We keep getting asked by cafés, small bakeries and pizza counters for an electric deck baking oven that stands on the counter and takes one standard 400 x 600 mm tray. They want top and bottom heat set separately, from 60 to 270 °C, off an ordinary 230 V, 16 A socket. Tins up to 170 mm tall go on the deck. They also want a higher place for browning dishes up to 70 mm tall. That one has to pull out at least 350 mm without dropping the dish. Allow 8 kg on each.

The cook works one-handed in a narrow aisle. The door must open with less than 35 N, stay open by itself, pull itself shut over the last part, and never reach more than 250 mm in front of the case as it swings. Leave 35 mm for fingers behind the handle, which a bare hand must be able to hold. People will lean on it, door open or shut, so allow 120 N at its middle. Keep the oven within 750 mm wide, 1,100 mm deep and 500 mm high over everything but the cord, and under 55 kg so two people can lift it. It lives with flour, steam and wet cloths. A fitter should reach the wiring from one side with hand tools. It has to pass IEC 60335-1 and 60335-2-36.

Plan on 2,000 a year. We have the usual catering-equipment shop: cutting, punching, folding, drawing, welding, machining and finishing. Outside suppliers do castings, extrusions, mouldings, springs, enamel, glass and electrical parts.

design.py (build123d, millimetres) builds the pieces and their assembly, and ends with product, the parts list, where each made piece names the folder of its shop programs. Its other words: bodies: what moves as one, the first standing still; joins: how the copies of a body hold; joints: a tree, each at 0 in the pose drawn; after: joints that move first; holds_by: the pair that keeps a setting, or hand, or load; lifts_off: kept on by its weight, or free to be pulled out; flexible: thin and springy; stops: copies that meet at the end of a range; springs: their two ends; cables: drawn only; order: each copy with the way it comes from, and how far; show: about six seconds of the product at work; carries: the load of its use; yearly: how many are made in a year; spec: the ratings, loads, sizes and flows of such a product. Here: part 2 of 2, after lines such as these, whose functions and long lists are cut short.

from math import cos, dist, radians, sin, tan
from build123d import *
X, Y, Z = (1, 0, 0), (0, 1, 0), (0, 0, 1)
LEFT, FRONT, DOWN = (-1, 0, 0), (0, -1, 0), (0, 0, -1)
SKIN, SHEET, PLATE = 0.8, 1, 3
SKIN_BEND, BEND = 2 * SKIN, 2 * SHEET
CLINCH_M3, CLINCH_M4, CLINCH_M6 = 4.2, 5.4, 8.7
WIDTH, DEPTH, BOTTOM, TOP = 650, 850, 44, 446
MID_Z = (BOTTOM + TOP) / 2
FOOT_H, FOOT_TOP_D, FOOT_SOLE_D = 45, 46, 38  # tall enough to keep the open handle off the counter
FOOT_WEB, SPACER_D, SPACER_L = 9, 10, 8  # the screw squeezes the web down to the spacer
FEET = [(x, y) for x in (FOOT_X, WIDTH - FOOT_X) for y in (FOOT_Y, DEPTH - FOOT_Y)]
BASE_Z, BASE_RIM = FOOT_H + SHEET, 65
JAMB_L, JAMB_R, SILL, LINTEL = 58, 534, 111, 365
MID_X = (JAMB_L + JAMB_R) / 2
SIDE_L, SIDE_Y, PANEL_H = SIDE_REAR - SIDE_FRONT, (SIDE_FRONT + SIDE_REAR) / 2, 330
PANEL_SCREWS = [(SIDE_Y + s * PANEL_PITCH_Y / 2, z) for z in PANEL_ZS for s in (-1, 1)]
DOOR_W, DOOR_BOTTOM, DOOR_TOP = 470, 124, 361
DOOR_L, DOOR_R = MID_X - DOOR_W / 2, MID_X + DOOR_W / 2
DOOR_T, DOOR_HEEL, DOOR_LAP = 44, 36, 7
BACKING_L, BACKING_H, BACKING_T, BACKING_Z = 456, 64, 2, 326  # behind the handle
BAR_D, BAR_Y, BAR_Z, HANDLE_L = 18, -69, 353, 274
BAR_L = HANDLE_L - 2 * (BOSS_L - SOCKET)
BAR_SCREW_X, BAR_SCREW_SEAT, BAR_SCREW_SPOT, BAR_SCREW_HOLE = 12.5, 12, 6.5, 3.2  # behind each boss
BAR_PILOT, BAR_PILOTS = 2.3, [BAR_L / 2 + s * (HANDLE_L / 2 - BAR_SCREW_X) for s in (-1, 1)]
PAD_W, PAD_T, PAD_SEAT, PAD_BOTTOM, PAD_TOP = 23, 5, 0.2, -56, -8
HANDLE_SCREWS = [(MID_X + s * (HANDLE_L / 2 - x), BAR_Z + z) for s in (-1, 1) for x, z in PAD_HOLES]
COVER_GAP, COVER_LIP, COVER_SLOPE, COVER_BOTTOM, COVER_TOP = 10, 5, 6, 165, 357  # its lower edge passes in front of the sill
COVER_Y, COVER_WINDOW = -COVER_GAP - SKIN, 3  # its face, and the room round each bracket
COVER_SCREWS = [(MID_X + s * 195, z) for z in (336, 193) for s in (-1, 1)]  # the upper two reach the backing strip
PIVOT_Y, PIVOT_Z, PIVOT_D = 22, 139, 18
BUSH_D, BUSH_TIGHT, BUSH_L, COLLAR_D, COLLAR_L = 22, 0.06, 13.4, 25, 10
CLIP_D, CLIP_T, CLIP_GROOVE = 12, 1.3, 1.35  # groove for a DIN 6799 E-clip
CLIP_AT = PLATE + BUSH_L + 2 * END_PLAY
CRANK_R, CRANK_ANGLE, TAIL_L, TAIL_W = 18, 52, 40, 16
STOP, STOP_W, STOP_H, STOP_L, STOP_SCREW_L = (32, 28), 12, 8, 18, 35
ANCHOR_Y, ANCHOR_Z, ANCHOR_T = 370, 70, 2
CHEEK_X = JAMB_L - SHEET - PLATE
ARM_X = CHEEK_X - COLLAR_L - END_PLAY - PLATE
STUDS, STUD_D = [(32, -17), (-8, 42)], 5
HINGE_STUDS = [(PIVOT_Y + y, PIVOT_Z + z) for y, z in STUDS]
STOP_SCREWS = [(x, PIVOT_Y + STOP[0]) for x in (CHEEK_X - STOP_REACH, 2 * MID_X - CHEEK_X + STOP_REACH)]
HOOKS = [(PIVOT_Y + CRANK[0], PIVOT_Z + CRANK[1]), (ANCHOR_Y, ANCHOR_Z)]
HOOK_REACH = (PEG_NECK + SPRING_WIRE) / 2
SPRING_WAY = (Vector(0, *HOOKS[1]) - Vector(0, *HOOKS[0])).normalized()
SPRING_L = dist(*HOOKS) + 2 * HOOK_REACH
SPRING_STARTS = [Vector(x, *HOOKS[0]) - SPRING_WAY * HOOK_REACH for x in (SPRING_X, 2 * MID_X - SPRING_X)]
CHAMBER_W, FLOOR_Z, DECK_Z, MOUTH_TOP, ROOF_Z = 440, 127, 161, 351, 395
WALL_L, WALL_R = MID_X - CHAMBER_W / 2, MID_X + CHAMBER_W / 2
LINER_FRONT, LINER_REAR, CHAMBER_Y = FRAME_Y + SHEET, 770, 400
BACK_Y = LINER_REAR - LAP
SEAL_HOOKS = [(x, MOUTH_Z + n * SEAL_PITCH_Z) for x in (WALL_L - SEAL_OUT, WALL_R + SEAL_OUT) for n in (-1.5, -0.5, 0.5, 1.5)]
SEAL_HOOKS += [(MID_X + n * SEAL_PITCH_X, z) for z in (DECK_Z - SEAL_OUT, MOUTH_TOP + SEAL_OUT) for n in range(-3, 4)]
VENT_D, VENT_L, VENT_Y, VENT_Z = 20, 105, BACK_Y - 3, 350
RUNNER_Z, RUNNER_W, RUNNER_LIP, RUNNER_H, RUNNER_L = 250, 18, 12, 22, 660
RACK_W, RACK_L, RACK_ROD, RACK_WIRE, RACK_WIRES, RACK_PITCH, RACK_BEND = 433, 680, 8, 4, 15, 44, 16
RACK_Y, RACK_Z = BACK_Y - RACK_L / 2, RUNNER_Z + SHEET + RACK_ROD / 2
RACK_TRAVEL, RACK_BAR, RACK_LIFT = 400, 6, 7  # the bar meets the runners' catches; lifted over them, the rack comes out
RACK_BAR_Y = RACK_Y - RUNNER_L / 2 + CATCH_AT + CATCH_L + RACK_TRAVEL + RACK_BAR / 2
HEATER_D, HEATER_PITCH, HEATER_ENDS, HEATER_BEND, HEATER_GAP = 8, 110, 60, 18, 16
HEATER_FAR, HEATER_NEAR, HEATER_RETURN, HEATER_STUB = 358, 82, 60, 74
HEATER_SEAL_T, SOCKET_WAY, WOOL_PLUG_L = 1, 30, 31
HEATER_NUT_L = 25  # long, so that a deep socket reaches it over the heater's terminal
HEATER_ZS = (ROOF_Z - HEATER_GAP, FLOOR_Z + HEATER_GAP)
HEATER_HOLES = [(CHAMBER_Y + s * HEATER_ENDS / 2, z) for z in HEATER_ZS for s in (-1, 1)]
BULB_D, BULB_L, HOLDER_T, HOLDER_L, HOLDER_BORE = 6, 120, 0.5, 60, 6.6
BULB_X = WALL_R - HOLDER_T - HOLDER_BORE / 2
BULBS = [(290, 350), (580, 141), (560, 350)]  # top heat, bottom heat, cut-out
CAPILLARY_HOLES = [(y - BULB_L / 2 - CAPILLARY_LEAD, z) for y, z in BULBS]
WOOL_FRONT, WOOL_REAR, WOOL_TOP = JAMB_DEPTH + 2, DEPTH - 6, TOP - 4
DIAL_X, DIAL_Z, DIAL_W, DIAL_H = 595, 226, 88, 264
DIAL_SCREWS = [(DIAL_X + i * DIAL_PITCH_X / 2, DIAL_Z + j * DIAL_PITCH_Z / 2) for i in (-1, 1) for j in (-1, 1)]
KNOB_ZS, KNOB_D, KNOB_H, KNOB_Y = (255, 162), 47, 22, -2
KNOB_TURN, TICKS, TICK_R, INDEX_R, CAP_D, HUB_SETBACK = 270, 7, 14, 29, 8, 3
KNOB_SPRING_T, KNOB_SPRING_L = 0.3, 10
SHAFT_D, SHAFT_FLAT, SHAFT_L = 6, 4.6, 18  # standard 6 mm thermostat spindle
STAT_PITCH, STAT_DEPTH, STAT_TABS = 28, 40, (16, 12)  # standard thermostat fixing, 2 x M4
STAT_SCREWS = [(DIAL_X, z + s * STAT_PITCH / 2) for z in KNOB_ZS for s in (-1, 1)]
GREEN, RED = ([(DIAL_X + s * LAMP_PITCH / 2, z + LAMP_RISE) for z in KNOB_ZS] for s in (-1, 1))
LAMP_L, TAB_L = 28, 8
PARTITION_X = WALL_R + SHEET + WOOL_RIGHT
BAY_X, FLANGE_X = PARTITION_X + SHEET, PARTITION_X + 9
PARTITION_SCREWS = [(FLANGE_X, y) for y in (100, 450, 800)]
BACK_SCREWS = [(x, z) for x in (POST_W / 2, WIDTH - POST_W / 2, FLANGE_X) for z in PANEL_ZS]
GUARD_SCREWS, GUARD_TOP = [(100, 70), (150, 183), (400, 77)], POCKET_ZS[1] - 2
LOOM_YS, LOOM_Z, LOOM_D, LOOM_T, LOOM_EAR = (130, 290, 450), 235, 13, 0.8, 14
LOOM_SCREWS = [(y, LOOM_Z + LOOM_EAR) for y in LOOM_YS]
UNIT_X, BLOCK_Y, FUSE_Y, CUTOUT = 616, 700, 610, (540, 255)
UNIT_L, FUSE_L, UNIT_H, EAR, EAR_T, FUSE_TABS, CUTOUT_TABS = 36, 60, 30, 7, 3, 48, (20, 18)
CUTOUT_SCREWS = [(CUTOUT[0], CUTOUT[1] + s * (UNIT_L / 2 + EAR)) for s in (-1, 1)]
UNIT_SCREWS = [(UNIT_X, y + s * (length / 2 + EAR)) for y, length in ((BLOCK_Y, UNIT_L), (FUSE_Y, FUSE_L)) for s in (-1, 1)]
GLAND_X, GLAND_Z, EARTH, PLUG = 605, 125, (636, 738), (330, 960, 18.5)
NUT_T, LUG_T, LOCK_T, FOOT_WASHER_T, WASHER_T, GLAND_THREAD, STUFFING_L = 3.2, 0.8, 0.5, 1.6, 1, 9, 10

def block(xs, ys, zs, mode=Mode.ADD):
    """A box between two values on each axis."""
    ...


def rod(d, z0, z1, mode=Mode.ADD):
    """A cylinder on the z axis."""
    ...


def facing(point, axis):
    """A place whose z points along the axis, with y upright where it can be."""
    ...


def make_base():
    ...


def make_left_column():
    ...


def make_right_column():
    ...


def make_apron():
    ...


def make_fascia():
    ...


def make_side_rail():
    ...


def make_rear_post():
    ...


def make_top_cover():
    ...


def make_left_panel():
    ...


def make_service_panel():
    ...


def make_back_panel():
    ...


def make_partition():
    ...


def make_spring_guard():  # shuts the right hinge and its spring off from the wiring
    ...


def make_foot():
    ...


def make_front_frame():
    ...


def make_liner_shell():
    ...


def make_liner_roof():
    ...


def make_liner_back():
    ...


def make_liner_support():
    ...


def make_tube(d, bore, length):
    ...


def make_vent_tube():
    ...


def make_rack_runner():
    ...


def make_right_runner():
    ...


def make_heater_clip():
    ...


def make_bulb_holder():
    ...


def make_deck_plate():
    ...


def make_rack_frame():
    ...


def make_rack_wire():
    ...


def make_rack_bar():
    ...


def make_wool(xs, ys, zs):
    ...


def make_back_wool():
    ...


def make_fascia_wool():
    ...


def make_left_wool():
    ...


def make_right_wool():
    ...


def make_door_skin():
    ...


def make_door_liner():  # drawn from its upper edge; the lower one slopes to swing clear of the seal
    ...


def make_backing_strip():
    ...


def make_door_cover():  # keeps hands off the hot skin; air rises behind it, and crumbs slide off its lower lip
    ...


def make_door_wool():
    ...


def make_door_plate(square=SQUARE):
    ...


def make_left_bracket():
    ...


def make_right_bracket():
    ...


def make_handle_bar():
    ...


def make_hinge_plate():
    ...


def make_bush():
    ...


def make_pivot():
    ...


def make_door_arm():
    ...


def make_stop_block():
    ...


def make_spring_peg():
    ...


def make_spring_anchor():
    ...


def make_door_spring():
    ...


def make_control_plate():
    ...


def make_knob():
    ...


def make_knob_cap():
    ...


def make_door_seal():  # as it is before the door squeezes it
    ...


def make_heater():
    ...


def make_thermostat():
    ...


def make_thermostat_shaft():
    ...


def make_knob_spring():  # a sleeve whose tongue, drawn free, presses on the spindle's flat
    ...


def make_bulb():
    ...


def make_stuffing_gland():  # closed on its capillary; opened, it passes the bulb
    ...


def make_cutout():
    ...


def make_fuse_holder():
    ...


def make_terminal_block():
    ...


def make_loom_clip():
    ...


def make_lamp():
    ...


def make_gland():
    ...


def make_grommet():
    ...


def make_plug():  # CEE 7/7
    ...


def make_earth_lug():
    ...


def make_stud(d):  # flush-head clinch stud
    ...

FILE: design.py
def make_screw(d, length, head_d, head_h):
    with BuildPart() as screw:
        rod(head_d, 0, head_h)
        fillet(screw.edges().sort_by(Axis.Z)[-1], head_h / 2)
        rod(d, -length, 0)
        with Locations([Location((0, 0, head_h), angle) for angle in (0, 90)]):
            Box(d, d / 4, head_h, mode=Mode.SUBTRACT)
    return screw.part


def make_guard_screw():
    with BuildPart() as screw:
        rod(7.6, 0, 2.2)
        fillet(screw.edges().sort_by(Axis.Z)[-1], 1.8)
        rod(4, -6, 0)
        with BuildSketch(Plane.XY.offset(2.2)):
            RegularPolygon(1.25, 6, major_radius=False)
        extrude(amount=-1.3, mode=Mode.SUBTRACT)
    return screw.part

def make_stop_screw():
    with BuildPart() as screw:
        with BuildSketch():
            RegularPolygon(5, 6, major_radius=False)
        extrude(amount=4)
        rod(6, -STOP_SCREW_L, 0)
    return screw.part


def make_nut(d, flats, height):
    with BuildPart() as nut:
        with BuildSketch():
            RegularPolygon(flats / 2, 6, major_radius=False)
        extrude(amount=height)
        Hole(d / 2)
    return nut.part


def make_clinch_nut(d, shank_d, body_d, height):
    with BuildPart() as nut:
        rod(body_d, 0, height)
        rod(shank_d, -0.9, 0)
        Hole(d / 2)
    return nut.part


def make_e_clip():
    with BuildPart() as clip:
        rod(23, 0, CLIP_T)
        Hole(CLIP_D / 2)
        block((0, CLIP_D), (-5.2, 5.2), (0, CLIP_T), Mode.SUBTRACT)
    return clip.part


def both_sides(x, y, z, way=1):
    """A place at the left hinge and its like at the right one; z points to the door, or away from it."""
    return [facing((x, y, z), (way, 0, 0)), facing((2 * MID_X - x, y, z), (-way, 0, 0)) * Rot(Z=180)]


def both_plates(x):
    """The places of a plate on the pivot, left and right."""
    return [facing((at, PIVOT_Y, PIVOT_Z), X) for at in (x, 2 * MID_X - x - PLATE)]


if __name__ == "__main__":
    rail, post, foot = make_side_rail(), make_rear_post(), make_foot()
    heater, heater_clip, holder, bulb = make_heater(), make_heater_clip(), make_bulb_holder(), make_bulb()
    wire, peg, lamp, knob = make_rack_wire(), make_spring_peg(), make_lamp(), make_knob()
    panel_screw, clinch_nut = make_screw(4, 6, 8, 3.1), make_clinch_nut(4, CLINCH_M4, 7.9, 2)
    # Each panel fixing: its place on the sheet that carries the nut, the side of the head, and the thickness held
    fixings = [((x, y, z), way, SKIN) for x, way in ((WIDTH, X), (0, LEFT)) for y, z in PANEL_SCREWS]
    fixings += [((x, DEPTH, z), Y, SKIN) for x, z in BACK_SCREWS] + [((x, y, BASE_Z), DOWN, SHEET) for x, y in PARTITION_SCREWS]
    fixings += [((BAY_X, y, z), X, 2 * LOOM_T) for y, z in LOOM_SCREWS]
    units = [facing((BAY_X, y, z), X) for y, z in CUTOUT_SCREWS] + [Pos(x, y, BASE_Z) for x, y in UNIT_SCREWS]
    guard = [facing((BAY_X, y, z), X) for y, z in GUARD_SCREWS]
    behind = Location((0, 0, -SHEET), (180, 0, 0))
    studs = [place for y, z in HINGE_STUDS for place in both_sides(JAMB_L, y, z, -1)]
    inside = (WALL_L + BEND, WALL_R - BEND)
    assembly = Compound(children=[
        Location() * make_base(),  # Base-1
        Location() * make_left_column(),  # Left column-1
        Location() * make_right_column(),  # Right column-1
        Location() * make_apron(),  # Apron-1
        Location() * make_fascia(),  # Fascia-1
        Location((0, SIDE_Y, BOTTOM)) * rail,  # Side rail-1
        Location((WIDTH, SIDE_Y, BOTTOM), (0, 0, 180)) * rail,  # Side rail-2
        Location((0, SIDE_Y, TOP), (180, 0, 0)) * rail,  # Side rail-3
        Location((WIDTH, SIDE_Y, TOP), (0, 180, 0)) * rail,  # Side rail-4
        Location((0, DEPTH, MID_Z)) * post,  # Rear post-1
        Location((WIDTH, DEPTH, MID_Z), (0, 180, 0)) * post,  # Rear post-2
        Location() * make_top_cover(),  # Top cover-1
        facing((0, SIDE_Y, MID_Z), LEFT) * make_left_panel(),  # Left panel-1
        facing((WIDTH, SIDE_Y, MID_Z), X) * make_service_panel(),  # Service panel-1
        Location() * make_back_panel(),  # Back panel-1
        Location() * make_partition(),  # Partition-1
        *[facing(at, way) * Pos(Z=grip) * panel_screw for at, way, grip in fixings],  # Panel screw
        *[place * Pos(Z=EAR_T) * make_screw(4, 8, 8, 3.1) for place in units],  # Bay screw
        *[facing(at, way) * behind * clinch_nut for at, way, _ in fixings],  # Panel nut
        *[place * behind * clinch_nut for place in units + guard],  # Bay nut
        Location() * make_spring_guard(),  # Spring guard-1
        *[place * Pos(Z=SKIN) * make_guard_screw() for place in guard],  # Guard screw
        *[Pos(x, y) * foot for x, y in FEET],  # Foot
        *[Pos(x, y, BASE_Z) * make_clinch_nut(6, CLINCH_M6, 11, 4) for x, y in FEET],  # Foot nut
        *[facing((x, y, FOOT_H), DOWN) * make_tube(SPACER_D, 6.4, SPACER_L) for x, y in FEET],  # Foot spacer
        *[facing((x, y, FOOT_H - SPACER_L), DOWN) * make_tube(18, 6.4, FOOT_WASHER_T) for x, y in FEET],  # Foot washer
        *[facing((x, y, FOOT_H - SPACER_L - FOOT_WASHER_T), DOWN) * make_screw(6, 16, 12, 4.6) for x, y in FEET],  # Foot screw

        Location() * make_front_frame(),  # Front frame-1
        Location() * make_door_seal(),  # Door seal-1
        Location() * make_liner_shell(),  # Liner shell-1
        Location() * make_liner_roof(),  # Liner roof-1
        Location() * make_liner_back(),  # Liner back-1
        Location() * make_liner_support(),  # Liner support-1
        facing((MID_X, VENT_Y, VENT_Z), Y) * make_vent_tube(),  # Vent tube-1
        Location((WALL_L, RACK_Y, RUNNER_Z)) * make_rack_runner(),  # Rack runner-1
        Location((WALL_R, RACK_Y, RUNNER_Z)) * make_right_runner(),  # Right runner-1
        *[Location((WALL_R - HEATER_FAR, CHAMBER_Y + n * HEATER_PITCH, z), (turn, 0, 0)) * heater_clip
          for z, turn in ((ROOF_Z, 180), (FLOOR_Z, 0)) for n in (-2, 0, 2)],  # Heater clip
        *[Pos(BULB_X, y, z) * holder for y, z in BULBS],  # Bulb holder
        *[facing((BULB_X, y, z - (HOLDER_BORE - BULB_D) / 2), Y) * bulb for y, z in BULBS],  # Sensor
        *[facing((WALL_R, y, z), LEFT) * make_stuffing_gland() for y, z in CAPILLARY_HOLES],  # Stuffing gland
        *[facing((WALL_R + SHEET, y, z), X) * make_nut(10, 16, 5) for y, z in CAPILLARY_HOLES],  # Stuffing nut
        *[Pos(WALL_R, CHAMBER_Y, z) * heater for z in HEATER_ZS],  # Heater
        *[facing((WALL_R, y, z), LEFT) * make_tube(17, 12.2, HEATER_SEAL_T) for y, z in HEATER_HOLES],  # Heater seal
        *[facing((WALL_R + SHEET, y, z), X) * make_tube(20.5, 13, WASHER_T) for y, z in HEATER_HOLES],  # Heater washer
        *[facing((WALL_R + SHEET + WASHER_T, y, z), X) * make_nut(12, 18, HEATER_NUT_L) for y, z in HEATER_HOLES],  # Heater nut
        *[facing((BAY_X, y, z), LEFT) * make_tube(SOCKET_WAY, HEATER_D, WOOL_PLUG_L) for y, z in HEATER_HOLES],  # Wool plug
        Location() * make_deck_plate(),  # Deck plate-1
        Location((MID_X, RACK_Y, RACK_Z)) * make_rack_frame(),  # Rack frame-1
        *[facing((MID_X, RACK_Y + (n - RACK_WIRES // 2) * RACK_PITCH, RACK_Z + (RACK_ROD + RACK_WIRE) / 2), X) * wire
          for n in range(RACK_WIRES)],  # Rack wire

        facing((MID_X, RACK_BAR_Y, RACK_Z), X) * make_rack_bar(),  # Rack bar-1
        Location() * make_wool((WALL_L, WALL_R), (LINER_FRONT, BACK_Y), (BASE_Z, FLOOR_Z - SHEET)),  # Bottom wool-1
        Location() * make_wool(inside, (LINER_FRONT, LINER_REAR), (ROOF_Z + SHEET, TOP - SKIN)),  # Top wool-1
        Location() * make_fascia_wool(),  # Fascia wool-1
        *[Pos(X=x) * make_wool((0, WALL_L - JAMB_L - BEND), (LINER_FRONT + SHEET, WOOL_FRONT), (BASE_Z, TOP))
          for x in (JAMB_L + SHEET, WALL_R + SHEET)],  # Jamb wool
        Location() * make_back_wool(),  # Back wool-1
        Location() * make_left_wool(),  # Left wool-1
        Location() * make_right_wool(),  # Right wool-1

        Location() * make_door_skin(),  # Door skin-1
        Location((MID_X, DOOR_T, DOOR_TOP - SHEET)) * make_door_liner(),  # Door liner-1
        Location() * make_door_wool(),  # Door wool-1
        *[place * make_door_plate() for place in both_plates(DOOR_L + SHEET)],  # Door plate
        Location((MID_X - HANDLE_L / 2, 0, BAR_Z)) * make_left_bracket(),  # Left bracket-1
        Location((MID_X + HANDLE_L / 2, 0, BAR_Z)) * make_right_bracket(),  # Right bracket-1
        facing((MID_X - BAR_L / 2, BAR_Y, BAR_Z), X) * make_handle_bar(),  # Handle bar-1
        *[facing((MID_X - BAR_L / 2 + x, BAR_Y + BAR_SCREW_SEAT, BAR_Z), Y) * make_screw(2.9, 9.5, 5.5, 2.4) for x in BAR_PILOTS],  # Bar screw
        Location() * make_backing_strip(),  # Backing strip-1
        Location() * make_door_cover(),  # Door cover-1
        *[facing((x, 0, z), FRONT) * make_tube(8, 4.3, COVER_GAP) for x, z in COVER_SCREWS],  # Cover spacer
        *[facing((x, COVER_Y, z), FRONT) * make_screw(4, 16, 8, 3.1) for x, z in COVER_SCREWS],  # Cover screw
        *[facing((x, SHEET + t, z), Y) * clinch_nut for (x, z), t in zip(COVER_SCREWS, (BACKING_T, BACKING_T, 0, 0))],  # Cover nut

        *[facing((x, SHEET + BACKING_T, z), Y) * clinch_nut for x, z in HANDLE_SCREWS],  # Bracket nut
        *[facing((x, PAD_SEAT - PAD_T, z), FRONT) * make_tube(9, 4.3, LOCK_T) for x, z in HANDLE_SCREWS],  # Bracket washer
        *[facing((x, PAD_SEAT - PAD_T - LOCK_T, z), FRONT) * make_screw(4, 12, 8, 3.1) for x, z in HANDLE_SCREWS],  # Bracket screw

        *[place * make_hinge_plate() for place in both_plates(CHEEK_X)],  # Hinge plate
        *[place * make_stud(STUD_D) for place in studs],  # Hinge stud
        *[place * Pos(Z=SHEET + PLATE) * make_tube(10, 5.3, WASHER_T) for place in studs],  # Hinge washer
        *[place * Pos(Z=SHEET + PLATE + WASHER_T) * make_nut(STUD_D, 8, 4.7) for place in studs],  # Hinge nut
        *[place * make_bush() for place in both_sides(CHEEK_X - COLLAR_L, PIVOT_Y, PIVOT_Z)],  # Bush
        *[place * make_stop_block() for place in both_sides(CHEEK_X, PIVOT_Y + STOP[0], PIVOT_Z + STOP[1], -1)],  # Stop block
        *[Pos(x, y, PIVOT_Z + TAIL_W / 2 + STOP_SCREW_L) * make_stop_screw() for x, y in STOP_SCREWS],  # Stop screw
        *[Pos(x, y, PIVOT_Z + STOP[1] + STOP_H / 2) * make_nut(6, 10, 5.2) for x, y in STOP_SCREWS],  # Stop nut
        *[place * make_pivot() for place in both_sides(ARM_X, PIVOT_Y, PIVOT_Z)],  # Pivot
        *[place * make_e_clip() for place in both_sides(ARM_X + CLIP_AT, PIVOT_Y, PIVOT_Z)],  # Pivot clip
        *[place * make_door_arm() for place in both_plates(ARM_X)],  # Door arm
        *[place * peg for hook in HOOKS for place in both_sides(ARM_X, *hook, -1)],  # Spring peg
        Location((ARM_X, ANCHOR_Y, BASE_Z), (0, 0, 180)) * make_spring_anchor(),  # Spring anchor-1
        Location((2 * MID_X - ARM_X, ANCHOR_Y, BASE_Z)) * make_spring_anchor(),  # Spring anchor-2
        *[Plane(at, Vector(X).cross(SPRING_WAY), SPRING_WAY).location * make_door_spring() for at in SPRING_STARTS],  # Door spring

        Location() * make_control_plate(),  # Control plate-1
        *[facing((x, -SHEET, z), FRONT) * make_screw(3, 5, 5.6, 2.4) for x, z in DIAL_SCREWS],  # Plate screw
        *[facing((x, SHEET, z), Y) * make_clinch_nut(3, CLINCH_M3, 6.3, 1.5) for x, z in DIAL_SCREWS],  # Plate nut
        *[facing((DIAL_X, SHEET, z), FRONT) * make_thermostat() for z in KNOB_ZS],  # Thermostat
        *[facing((DIAL_X, 0, z), FRONT) * make_thermostat_shaft() for z in KNOB_ZS],  # Thermostat shaft
        *[facing((x, -SHEET, z), FRONT) * panel_screw for x, z in STAT_SCREWS],  # Control screw
        *[facing((DIAL_X, KNOB_Y, z), FRONT) * knob for z in KNOB_ZS],  # Knob
        *[facing((DIAL_X, KNOB_SPRING_L - SHAFT_L, z), FRONT) * make_knob_spring() for z in KNOB_ZS],  # Knob spring
        *[facing((DIAL_X, KNOB_Y - KNOB_H + SKIN, z), FRONT) * make_knob_cap() for z in KNOB_ZS],  # Knob cap
        *[facing((x, -SHEET, z), FRONT) * lamp for x, z in GREEN],  # Green lamp
        *[facing((x, -SHEET, z), FRONT) * lamp for x, z in RED],  # Red lamp
        *[facing((x, SHEET, z), Y) * make_nut(10, 16, 5) for x, z in GREEN + RED],  # Lamp nut
        facing((BAY_X, *CUTOUT), X) * make_cutout(),  # Thermal cutout-1
        Location((UNIT_X, FUSE_Y, BASE_Z)) * make_fuse_holder(),  # Fuse holder-1
        Location((UNIT_X, BLOCK_Y, BASE_Z)) * make_terminal_block(),  # Terminal block-1
        *[facing((BAY_X, y, LOOM_Z), X) * make_loom_clip() for y in LOOM_YS],  # Loom clip
        facing((GLAND_X, DEPTH + SKIN, GLAND_Z), Y) * make_gland(),  # Cable gland-1
        facing((GLAND_X, DEPTH, GLAND_Z), FRONT) * Rot(Z=30) * make_nut(20, 26, 6),  # Gland nut-1
        Location((*EARTH, FOOT_H)) * make_stud(4),  # Earth stud-1
        *[Location((*EARTH, BASE_Z + z)) * make_nut(4, 7, NUT_T) for z in (0, NUT_T + LUG_T + LOCK_T)],  # Earth nut
        Location((*EARTH, BASE_Z + NUT_T)) * make_earth_lug(),  # Earth lug-1
        Location((*EARTH, BASE_Z + NUT_T + LUG_T)) * make_tube(8, 4.3, LOCK_T),  # Lock washer-1
        *[facing((PARTITION_X, y, z), X) * make_grommet() for y, z in CAPILLARY_HOLES],  # Grommet
        facing(PLUG, LEFT) * make_plug(),  # Mains plug-1
    ])


def copies(name, last, first=1):
    return [f"{name}-{n}" for n in range(first, last + 1)]


def pairs(*names):
    return [copy for name in names for copy in copies(name, 2)]


def made(material, finish, *names, **more):
    return {name: {"folder": name.lower().replace(" ", "_"), "material": material, "finish": finish, **more} for name in names}


def bought(what, material, finish, grams, *threads):
    threads = [dict(zip(("male", "d", "pitch", "from", "to"), thread)) for thread in threads]
    return {"bought": what, "material": material, "finish": finish, "grams": grams, "threads": threads}


def joined(how, first, *others):
    return [[other, first, how] for other in others]


def put(names, way=None, travel=30, **more):
    step = {"put": [names] if isinstance(names, str) else names, **more}
    return {**step, "from": way, "travel": travel} if way else step


def cable(d, finish, *through):
    return {"d": d, "finish": finish, "through": [["case", point, way] for point, way in through]}


def loom(lane, ys, way, r=4.3):
    """One wire's place in the clips on the partition."""
    turn = radians(45 * lane)
    return [((BAY_X + LOOM_T + LOOM_D / 2 + r * cos(turn), y, LOOM_Z + r * sin(turn)), way) for y in ys]


def harness():
    """Cord, block, fuse and two-pole cut-out; in each zone a two-pole switch, a thermostat, a heater and two lamps."""
    # The cord's cores are rubber, its earth green and yellow; the rest is glass-braided silicone with crimped ends
    live, neutral, earth, capillary = "brown plastic", "blue plastic", "green plastic", "stainless steel capillary tube"
    gland, clear = ((GLAND_X, DEPTH + SKIN - GLAND_THREAD, GLAND_Z), FRONT), BAY_X + 52
    l_in, n_in, l_out, n_out = ((UNIT_X + x, BLOCK_Y + s * UNIT_L / 2, BASE_Z + 12) for s in (1, -1) for x in (-8, 8))
    fuse_in, fuse_out = ((UNIT_X, FUSE_Y + s * FUSE_TABS / 2, BASE_Z + UNIT_H + TAB_L) for s in (1, -1))
    cut_l, cut_n, safe_l, safe_n = ((BAY_X + UNIT_H + TAB_L, CUTOUT[0] + i * CUTOUT_TABS[0] / 2, CUTOUT[1] + j * CUTOUT_TABS[1] / 2)
                                    for i in (1, -1) for j in (-1, 1))
    cables = [
        cable(10, "black rubber", ((PLUG[0] + 25, *PLUG[1:]), X), ((GLAND_X, DEPTH + 35, GLAND_Z), FRONT), gland),
        cable(3, live, gland, (l_in, FRONT)),
        cable(3, neutral, gland, (n_in, FRONT)),
        cable(3, earth, gland, ((UNIT_X, EARTH[1] + 60, GLAND_Z + 40), FRONT), ((EARTH[0], EARTH[1] + 40, GLAND_Z - 20), DOWN),
              ((EARTH[0], EARTH[1] + 16, BASE_Z + 5), FRONT)),  # in a loop, so that it is the last core to come taut
        cable(3, live, (l_out, FRONT), ((l_out[0], fuse_in[1] + 15, fuse_in[2] + 15), FRONT), (fuse_in, DOWN)),
        cable(3, live, (fuse_out, Z), ((clear, cut_l[1], cut_l[2] - 25), Z), (cut_l, LEFT)),
        cable(3, neutral, (n_out, FRONT), ((clear, n_out[1] - 25, BASE_Z + 60), Z), ((clear, cut_n[1] + 25, cut_n[2]), FRONT), (cut_n, LEFT))]
    for zone, z in enumerate(KNOB_ZS):
        # Off, the knob opens both poles. Green shows that the zone is on, and red that it is heating.
        stat_l, stat_n, on_l, on_n, contact, heat = ((DIAL_X + i * STAT_TABS[0] / 2, SHEET + STAT_DEPTH + TAB_L, z + j * STAT_TABS[1])
                                                     for j in (1, 0, -1) for i in (-1, 1))
        hot, cold = ((WALL_R + HEATER_STUB, *hole) for hole in HEATER_HOLES[2 * zone:2 * zone + 2])
        cables.append(cable(3, live, (on_l, Y), ((on_l[0], on_l[1] + 12, z - STAT_TABS[1] / 2), DOWN), (contact, FRONT)))
        for lane, (colour, supply, tab_in, tab_out, terminal) in enumerate(((live, safe_l, stat_l, heat, hot), (neutral, safe_n, stat_n, on_n, cold))):
            cables += [
                cable(3, colour, (supply, X), ((clear, supply[1] - 25, supply[2]), FRONT), *loom(4 * zone + lane, LOOM_YS[::-1], FRONT), (tab_in, FRONT)),
                cable(3, colour, (tab_out, Y), *loom(4 * zone + lane + 2, LOOM_YS[:2], Y),
                      ((terminal[0] + 20, terminal[1] - 20, terminal[2]), Y), (terminal, LEFT))]
        for (x, lamp_z), feed in ((GREEN[zone], on_l), (RED[zone], heat)):
            for colour, tab, side in ((live, feed, -2.5), (neutral, on_n, 2.5)):
                cables.append(cable(2, colour, (tab, Y), ((tab[0], tab[1] + 16, lamp_z - 15), Z), ((x + side, LAMP_L + TAB_L - SHEET, lamp_z), FRONT)))
    runs = [[((DIAL_X, SHEET + STAT_DEPTH, z + 19), Y)] for z in KNOB_ZS] + [[((BAY_X + 15, CUTOUT[0] - 15, CUTOUT[1]), FRONT)]]
    runs[1] += loom(0, LOOM_YS, Y, 0)  # sleeved, in the middle of the loom, which keeps it off the heater's terminals
    for run, (y, z), (bulb_y, _) in zip(runs, CAPILLARY_HOLES, BULBS):
        cables.append(cable(1.2, capillary, *run, ((BAY_X + 5, y, z), LEFT), ((WALL_R - STUFFING_L, y, z), LEFT), ((BULB_X, bulb_y - BULB_L / 2, z), Y)))
    return cables


def with_nuts(copy, way, *numbers):
    """A sheet gets its clinch nuts on the press, before it is welded in."""
    return {"group": copy.lower(), "steps": [put(copy), put([f"Panel nut-{n}" for n in numbers], way)]}


def hinge_steps(n, out, inward):
    """Each hinge is built on the bench, goes in through the open side and is pushed onto its studs and into the door."""
    return [
        {"group": f"crank {n}", "steps": [put(f"Door arm-{n}"), put(f"Spring peg-{n}", out), put(f"Pivot-{n}", inward)]},
        {"group": f"adjuster {n}", "steps": [put(f"Stop screw-{n}"), put(f"Stop nut-{n}", DOWN, 40)]},
        {"group": f"hinge {n}", "steps": [put(f"Hinge plate-{n}"), put(f"Stop block-{n}", out), put(f"Bush-{n}", out), put(f"@crank {n}", out, 40),
                                          put(f"Pivot clip-{n}", FRONT, 50), put(f"@adjuster {n}", Z, 40)]},
        put(f"@hinge {n}", path=[(12 * out[0], 0, 0), (0, 40, 0), (0, 0, 5), (150 * out[0], 0, 0)]),
        # The nuts are tightened with the door held 6 from the frame; the stop screws are set with it level, and locked.
        *[put([f"Hinge {part}-{n}", f"Hinge {part}-{n + 2}"], path=[(20 * out[0], 0, 0), (0, 30, 0), (100 * out[0], 0, 0)]) for part in ("washer", "nut")],
        put(f"Door spring-{n}", out, 120)]  # hooked on the arm, then stretched to its anchor


def column_steps(n, column, inward, *nuts):
    return [{"group": f"column {n}", "steps": [put(column), *nuts, put([f"Hinge stud-{n}", f"Hinge stud-{n + 2}"], inward)]}, put(f"@column {n}", FRONT, 90)]


def anchor_steps(n, out):
    return [{"group": f"anchor {n}", "steps": [put(f"Spring anchor-{n}"), put(f"Spring peg-{n + 2}", out)]}, put(f"@anchor {n}", Z)]


def heater_steps(n, rise):
    return [{"group": f"heater {n}", "steps": [put(f"Heater-{n}"), put(copies("Heater seal", 2 * n, 2 * n - 1), X, 90)]},
            put(f"@heater {n}", path=[(-HEATER_STUB - 2, 0, 0), (0, 0, rise), (0, -750, 0)])]


def knob_steps(n):
    return [{"group": f"knob {n}", "steps": [put(f"Knob-{n}"), put(f"Knob spring-{n}", Y), put(f"Knob cap-{n}", FRONT)]}, put(f"@knob {n}", FRONT)]


NUT_SHEETS = [("Side rail-2", LEFT, 1, 2), ("Side rail-4", LEFT, 3, 4), ("Side rail-1", X, 5, 6), ("Side rail-3", X, 7, 8),
              ("Rear post-1", FRONT, 9, 10), ("Rear post-2", FRONT, 11, 12)]
PARTITION_NUTS = pairs("Bay nut") + copies("Bay nut", 9, 7)
THERMOSTAT = "capillary thermostat 50-300 C, 230 V 16 A, with two-pole off switch, 6 mm flatted spindle"
product = {
    "name": "Single-deck electric baking oven",
    "yearly": 2000,
    "pieces": {
        **made("stainless steel 430", "brushed stainless steel", "Base", "Left column", "Right column", "Apron", "Fascia", "Side rail",
               "Rear post", "Top cover", "Left panel", "Service panel", "Door skin", "Door liner", "Door cover", "Front frame", "Liner shell",
               "Liner roof", "Liner back", "Liner support", "Rack runner", "Right runner", "Heater clip", "Deck plate",
               "Backing strip", "Knob cap"),
        **made("stainless steel 304", "stainless steel", "Vent tube", "Rack frame", "Rack wire", "Rack bar", "Door plate", "Hinge plate",
               "Door arm", "Pivot", "Stop block", "Spring peg", "Spring anchor", "Bulb holder"),
        **made("stainless steel 304", "polished stainless steel", "Handle bar"),
        **made("galvanised steel DX51D", "zinc steel", "Back panel", "Partition", "Spring guard"),
        **made("phosphor bronze", "bronze", "Bush"),
        **made("spring steel", "steel", "Door spring"),
        **made("aluminium 5052-H32", "#2461b0 paint", "Control plate"),
        **made("bakelite", "black plastic", "Left bracket", "Right bracket", "Knob"),
        **made("rubber NBR", "black rubber", "Foot"),
        **{f"{side} wool": bought(f"mineral wool insulation slab {t} mm, 60 kg/m3, cut to size", "mineral wool", "#c9b877 mineral wool", grams)
           for side, t, grams in (("Bottom", 80, 1490), ("Top", 50, 930), ("Back", 80, 790), ("Left", 70, 1230), ("Right", 60, 1000),
                                  ("Fascia", 80, 200), ("Jamb", 20, 8), ("Door", 41, 260))},
        "Wool plug": bought("mineral wool pipe section 8 x 30, foil-faced, cut to length", "mineral wool", "#c9b877 mineral wool", 2),
        "Door seal": bought(f"tubular oven door seal 8 mm, glass braid on a knitted wire core, 550 C, with {len(SEAL_HOOKS)} clips",
                            "glass fibre fabric", "grey fabric", 35),
        "Heater": bought("tubular oven heating element 8 mm, 230 V 1600 W", "stainless steel", "blackened steel", 600,
                         *[(True, 12, 1, (0, s * HEATER_ENDS / 2, 0), (12, s * HEATER_ENDS / 2, 0)) for s in (-1, 1)]),
        "Thermostat": bought(THERMOSTAT, "ceramic", "zinc steel", 70,
                             *[(False, 4, 0.7, (0, s * STAT_PITCH / 2, 0), (0, s * STAT_PITCH / 2, -8)) for s in (-1, 1)]),
        "Thermostat shaft": bought(THERMOSTAT, "steel", "zinc steel", 5),
        "Knob spring": {**bought("knob spring clip for a 6 x 4.6 D spindle", "spring steel", "steel", 0.4), "flexible": True},
        # The bulbs belong to the two thermostats and the cut-out, and are listed apart
        "Sensor": bought("sensing phial 6 x 120, supplied on its capillary", "stainless steel", "stainless steel", 15),
        "Stuffing gland": bought("stuffing gland M10 x 1 with split graphite packing, for a capillary of 1 to 1.5 mm", "stainless steel", "stainless steel", 12,
                                 (True, 10, 1, (0, 0, 0), (0, 0, -8))),
        "Heater seal": bought("graphite sealing washer 12 x 17 x 1", "graphite", "dark grey graphite", 0.2),
        "Heater nut": bought(f"hexagon coupling nut M12 x 1, 18 across flats, {HEATER_NUT_L} long", "stainless steel", "stainless steel", 36,
                             (False, 12, 1, (0, 0, 0), (0, 0, HEATER_NUT_L))),
        "Loom clip": bought("P-clip 13 mm with glass-fibre liner", "stainless steel", "stainless steel", 5),
        "Thermal cutout": bought("two-pole capillary safety thermal cut-out 360 C, 230 V 20 A, manual reset", "ceramic", "zinc steel", 70),
        "Fuse holder": bought("ceramic fuse holder 32 A with cartridge fuse 10 x 38, gG 16 A", "ceramic", "white ceramic", 80),
        "Terminal block": bought("ceramic terminal block, 2 poles, 250 V 25 A", "ceramic", "white ceramic", 50),
        **{f"{colour} lamp": bought(f"neon pilot lamp 10 mm, 230 V 0.3 W, {colour.lower()}", "PC", finish, 5, (True, 10, 1, (0, 0, 0), (0, 0, -14)))
           for colour, finish in (("Green", "#1f8a50 plastic"), ("Red", "#d8222e plastic"))},
        "Cable gland": bought("cable gland M20 x 1.5 with strain relief", "PA6", "black plastic", 12, (True, 20, 1.5, (0, 0, 0), (0, 0, -GLAND_THREAD))),
        "Mains plug": bought("earthed mains plug 230 V 16 A on rubber cord H07RN-F 3G1.5", "rubber", "black rubber", 60),
        "Grommet": bought("slit silicone sealing grommet for an 8 mm hole", "silicone", "black rubber", 1),
        **{name: bought(f"toothed lock washer DIN 6798 A {bore}", "stainless steel", "stainless steel", grams)
           for name, bore, grams in (("Lock washer", 4.3, 0.2), ("Heater washer", 13, 1.5))},

        "Gland nut": bought("gland lock nut M20 x 1.5", "PA6", "black plastic", 2, (False, 20, 1.5, (0, 0, 0), (0, 0, 6))),
        "Earth lug": bought("ring terminal M4", "copper", "tin", 1),
        "Foot washer": bought("large washer ISO 7093, 6.4 x 18", "stainless steel", "stainless steel", 3),
        "Foot spacer": bought("spacer sleeve 10 x 6.4 x 8", "stainless steel", "stainless steel", 3),
        "Cover spacer": bought("spacer sleeve 8 x 4.3 x 10", "stainless steel", "stainless steel", 3),
        # Clinch nuts and studs in stainless sheet are the hardened kind, and the thin nuts of fine pitch are ISO 8675
        **{name: {"bought": size, "finish": "stainless steel"} for name, size in {
            "Panel screw": "ISO7045 M4x6", "Panel nut": "CLINCH M4", "Bay screw": "ISO7045 M4x8", "Bay nut": "CLINCH M4",
            "Plate screw": "ISO7045 M3x5", "Plate nut": "CLINCH M3", "Guard screw": "ISO7380 M4x6", "Control screw": "ISO7045 M4x6",
            "Bracket screw": "ISO7045 M4x12", "Bracket washer": "DIN137 M4", "Bracket nut": "CLINCH M4",
            "Cover screw": "ISO7045 M4x16", "Cover nut": "CLINCH M4",
            "Stop screw": f"ISO4017 M6x{STOP_SCREW_L}", "Stop nut": "ISO4032 M6", "Pivot clip": f"DIN6799 {CLIP_D}",
            "Foot screw": "ISO7045 M6x16", "Foot nut": "CLINCH M6", "Lamp nut": "ISO4035 M10x1",
            "Hinge stud": f"STUD M{STUD_D}x12", "Hinge washer": f"ISO7089 M{STUD_D}", "Hinge nut": f"ISO4032 M{STUD_D}",
            "Bar screw": "TAPPING 2.9x9.5", "Stuffing nut": "ISO4035 M10x1", "Earth stud": "STUD M4x12", "Earth nut": "ISO4032 M4"}.items()},
    },
    "bodies": {
        "case": ["Base-1"],
        "door": ["Door skin-1", "Door liner-1", "Door wool-1", "Left bracket-1", "Right bracket-1", "Handle bar-1",
                 "Backing strip-1", *copies("Bracket nut", 4), *copies("Bracket washer", 4), *copies("Bracket screw", 4),
                 "Door cover-1", *copies("Cover spacer", 4), *copies("Cover screw", 4), *copies("Cover nut", 4),
                 *pairs("Bar screw", "Door plate", "Pivot", "Pivot clip", "Door arm", "Spring peg")],
        "rack": ["Rack frame-1", "Rack bar-1", *copies("Rack wire", RACK_WIRES)],
        "top knob": ["Knob-1", "Knob spring-1", "Knob cap-1", "Thermostat shaft-1"],
        "bottom knob": ["Knob-2", "Knob spring-2", "Knob cap-2", "Thermostat shaft-2"],
    },
    "joins": [
        # Crossing wires, and laps that both electrodes reach, are resistance-welded; other seams and the pins' ends are TIG welds.
        *joined("weld", "Base-1", "Front frame-1", "Liner support-1", "Left column-1", "Right column-1", "Apron-1",
                *pairs("Side rail", "Rear post", "Spring anchor")),
        *joined("weld", "Front frame-1", "Liner shell-1", "Liner roof-1", "Left column-1", "Right column-1", "Apron-1"),
        *joined("weld", "Liner shell-1", "Liner roof-1", "Liner back-1", "Liner support-1", "Rack runner-1", "Right runner-1",
                *copies("Heater clip", 6, 4), *copies("Bulb holder", 3)),
        *joined("weld", "Liner roof-1", "Liner back-1", *copies("Heater clip", 3)),
        *joined("weld", "Liner back-1", "Vent tube-1"),
        *joined("weld", "Fascia-1", "Left column-1", "Right column-1"),
        *joined("weld", "Top cover-1", "Side rail-3", "Side rail-4", *pairs("Rear post")),  # laps, all four
        ["Top cover-1", "Fascia-1", "weld"],  # one unbroken seam along the cover's front edge, tight against spills
        *joined("weld", "Door skin-1", "Door liner-1", "Backing strip-1", *pairs("Door plate")),
        *joined("weld", "Rack frame-1", "Rack bar-1", *copies("Rack wire", RACK_WIRES)),
        *[[pin, plate, "weld"] for pin, plate in zip(pairs("Stop block", "Pivot") + copies("Spring peg", 4),
                                                     pairs("Hinge plate", "Door arm", "Door arm", "Spring anchor"))],
        # Clinch nuts and studs are held by sheet that flows into their undercut
        *joined("press", "Base-1", "Earth stud-1", *copies("Foot nut", 4), *copies("Bay nut", 6, 3)),
        *joined("press", "Backing strip-1", *copies("Bracket nut", 4), *pairs("Cover nut")),
        *joined("press", "Door skin-1", *copies("Cover nut", 4, 3)),
        *joined("press", "Left column-1", "Hinge stud-1", "Hinge stud-3"),
        *joined("press", "Right column-1", "Hinge stud-2", "Hinge stud-4", *copies("Plate nut", 4)),
        *joined("press", "Partition-1", *copies("Panel nut", 20, 13), *PARTITION_NUTS),
        *[[f"Panel nut-{n}", copy, "press"] for copy, _, *numbers in NUT_SHEETS for n in numbers],
        *[[f"Bush-{n}", f"Hinge plate-{n}", "press"] for n in (1, 2)],
        *[[f"Sensor-{n}", f"Bulb holder-{n}", "rests"] for n in (1, 2, 3)],  # in its sleeve, kept endwise by the capillary, which its gland grips
        *[[f"Knob {part}-{n}", f"{on}-{n}", how] for n in (1, 2)
          for part, on, how in (("spring", "Knob", "glue"), ("spring", "Thermostat shaft", "clamp"), ("cap", "Knob", "glue"))],
        *joined("press", "Right wool-1", *copies("Wool plug", 4)),  # stuffed in after the heaters' nuts
        ["Door seal-1", "Front frame-1", "snap"],  # by its clips
        ["Deck plate-1", "Liner shell-1", "rests"],
    ],

    "joints": [
        {"name": "door", "type": "hinge", "on": "case", "moves": "door", "at": (MID_X, PIVOT_Y, PIVOT_Z), "axis": X, "range": [0, 90]},
        {"name": "rack", "type": "slide", "on": "case", "moves": "rack", "at": (MID_X, RACK_Y, RACK_Z), "axis": FRONT,
         "range": [0, RACK_TRAVEL], "after": {"door": 90}, "lifts_off": True},
        *[{"name": f"{zone} heat", "type": "hinge", "on": "case", "moves": f"{zone} knob", "at": (DIAL_X, 0, z), "axis": Y,
           "range": [-KNOB_TURN / 2, KNOB_TURN / 2], "holds_by": [f"Thermostat-{n}", f"Thermostat shaft-{n}"]}
          for n, zone, z in zip((1, 2), ("top", "bottom"), KNOB_ZS)],
    ],
    "stops": [{"joint": "door", "at": 0, "between": ["Door liner-1", "Door seal-1"]},
              {"joint": "rack", "at": 0, "between": ["Rack frame-1", "Liner back-1"]},
              *[{"joint": "rack", "at": RACK_TRAVEL, "between": ["Rack bar-1", runner]} for runner in ("Rack runner-1", "Right runner-1")],
              *[{"joint": "door", "at": 90, "between": [f"Door arm-{n}", f"Stop screw-{n}"]} for n in (1, 2)]],
    # With graphite paste in the bushes, the springs draw the door shut from about 45 degrees and press it on its seal;
    # lying open it outweighs them and stays on its stops.
    "springs": [{"copy": f"Door spring-{n}", "from": ["door", tuple(at + SPRING_WAY * HOOK_REACH)],
                 "to": ["case", tuple(at + SPRING_WAY * (HOOK_REACH + SPRING_L))]} for n, at in enumerate(SPRING_STARTS, 1)],
    "cables": harness(),
    "order": [
        put("Base-1"), put(copies("Foot nut", 4), Z), put(["Earth stud-1", *copies("Bay nut", 6, 3)], DOWN),
        *anchor_steps(1, LEFT), *anchor_steps(2, X), put("Bottom wool-1", Z),
        {"group": "roof", "steps": [put("Liner roof-1"), put(copies("Heater clip", 3), DOWN)]},
        {"group": "chamber", "steps": [
            put("Liner shell-1"), put("Liner support-1", DOWN), put(copies("Heater clip", 6, 4) + copies("Bulb holder", 3), Z, 300),
            put(["Rack runner-1", "Right runner-1"], FRONT, 720), put("Liner back-1", Y), put("Vent tube-1", Y), put("@roof", Z, 60), put("Front frame-1", FRONT)]},
        put("@chamber", Z, 120),
        *column_steps(1, "Left column-1", X), *column_steps(2, "Right column-1", LEFT, put(copies("Plate nut", 4), Y)),
        {"group": "fascia", "steps": [put("Fascia-1"), put("Fascia wool-1", Y, 80)]},
        put("Apron-1", FRONT, 60), put("@fascia", FRONT, 80), *[with_nuts(*sheet) for sheet in NUT_SHEETS],
        put("@rear post-1", Y, 120), put("@rear post-2", Y, 120), put("@side rail-1", LEFT), put("@side rail-2", X),
        put(["Stuffing gland-1", "Stuffing gland-3"], path=[(-25, 0, 0), (0, 0, -40), (0, -600, 0)]),
        put("Stuffing gland-2", path=[(-25, 0, 0), (0, 0, 40), (0, -600, 0)]), put(copies("Stuffing nut", 3), X, 150),
        put(pairs("Jamb wool"), Z, 420), put("Left wool-1", Z, 420), put("Top wool-1", Y, 820), put("Back wool-1", Y, 120),
        {"group": "partition", "steps": [put("Partition-1"), put(copies("Panel nut", 14, 13), FRONT), put(copies("Panel nut", 17, 15), Z),
                                         put(copies("Panel nut", 20, 18) + PARTITION_NUTS, LEFT), put("Right wool-1", LEFT, 70)]},
        put("@partition", path=[(9, 0, 0), (0, 0, 420)]), put(copies("Panel screw", 17, 15), DOWN),
        {"group": "cover", "steps": [put("Top cover-1"), put("@side rail-3", DOWN, 60), put("@side rail-4", DOWN, 60)]}, put("@cover", Z, 80),
        *heater_steps(1, -60), *heater_steps(2, 60),
        put(copies("Heater washer", 4), X, 150), put(copies("Heater nut", 4), X, 150),
        put(pairs("Wool plug"), path=[(65, 0, 0), (0, 0, -30), (80, 0, 0)]), put(copies("Wool plug", 4, 3), X, 150),
        put(["Sensor-1", "Sensor-3"], path=[(0, 95, 0), (-25, 0, 0), (0, 0, -40), (0, -750, 0)]),
        put("Sensor-2", path=[(0, 95, 0), (0, 0, 40), (0, -750, 0)]), put(copies("Grommet", 3), X, 120),
        put("Deck plate-1", path=[(0, 0, 40), (0, -800, 0)]),
        {"group": "rack", "steps": [put("Rack frame-1"), put("Rack bar-1", Z), put(copies("Rack wire", RACK_WIRES), Z)]},
        put("@rack", path=[(0, 0, RACK_LIFT), (0, -800, 0)]), put("Door seal-1", FRONT, 80),
        {"group": "handle", "steps": [put("Handle bar-1"), put("Left bracket-1", LEFT), put("Right bracket-1", X), put(pairs("Bar screw"), Y)]},
        {"group": "backing", "steps": [put("Backing strip-1"), put(copies("Bracket nut", 4) + pairs("Cover nut"), Y)]},
        {"group": "door", "steps": [
            put("Door skin-1"), put(copies("Cover nut", 4, 3), Y),
            put("@backing", Y, 50), put(pairs("Door plate"), Y, 50), put("Door wool-1", Y, 50), put("Door liner-1", Y),
            put(copies("Cover spacer", 4), FRONT), put("Door cover-1", FRONT), put(copies("Cover screw", 4), FRONT),
            put("@handle", FRONT), put(copies("Bracket washer", 4), FRONT), put(copies("Bracket screw", 4), FRONT)]},
        put("@door", FRONT, 80), *hinge_steps(1, LEFT, X), *hinge_steps(2, X, LEFT),
        put("Spring guard-1", path=[(0, 48, 0), (35, 0, 0), (0, 0, 55), (100, 0, 0)]),
        put(copies("Guard screw", 3), path=[(20, 0, 0), (0, 0, 45), (100, 0, 0)]),
        put("Control plate-1", FRONT), put(copies("Plate screw", 4), FRONT),
        put(pairs("Green lamp", "Red lamp"), FRONT, 50), put(copies("Lamp nut", 4), path=[(0, 45, 0), (100, 0, 0)]),
        *[put([f"Thermostat-{n}", f"Thermostat shaft-{n}"], path=[(0, 60, 0), (100, 0, 0)]) for n in (1, 2)],
        put(copies("Control screw", 4), FRONT), *knob_steps(1), *knob_steps(2),
        put(["Thermal cutout-1", *copies("Loom clip", 3)], X, 120), put(pairs("Bay screw") + copies("Panel screw", 20, 18), X, 120),
        put(["Terminal block-1", "Fuse holder-1"], path=[(0, 0, 70), (80, 0, 0)]), put(copies("Bay screw", 6, 3), path=[(0, 0, 70), (80, 0, 0)]),
        put("Earth nut-1", Z), put("Earth lug-1", Z), put("Lock washer-1", Z), put("Earth nut-2", Z),
        {"group": "back", "steps": [put("Back panel-1"), put("Cable gland-1", Y), put("Gland nut-1", FRONT)]},
        put("@back", Y), put(copies("Panel screw", 14, 9), Y), put("Mains plug-1", Y),
        put("Left panel-1", LEFT), put(copies("Panel screw", 8, 5), LEFT), put("Service panel-1", X), put(copies("Panel screw", 4), X),
        put(copies("Foot", 4), DOWN), put(copies("Foot spacer", 4), DOWN, 50), put(copies("Foot washer", 4), DOWN, 50), put(copies("Foot screw", 4), DOWN, 55),
    ],
    "show": [
        {"move": {"top heat": 90, "bottom heat": 45}, "seconds": 1}, {"light": True, "seconds": 0.8},
        {"move": {"door": 90}, "seconds": 1.3}, {"move": {"rack": 280}, "seconds": 0.9},
        {"move": {"rack": 0}, "seconds": 0.9}, {"move": {"door": 0}, "seconds": 1.2}],
    "carries": [{"on": ["Deck plate-1"], "newtons": 100}, {"on": copies("Rack wire", RACK_WIRES), "newtons": 100}],
    "spec": {"volts": 230, "watts": 3200, "hot": {"Heater-1": 600, "Heater-2": 600},
             "loads": [{"joint": "door", "newtons": 150}, {"on": "Handle bar-1", "newtons": 150, "way": DOWN, "at": (MID_X, BAR_Y, BAR_Z)}]},
}
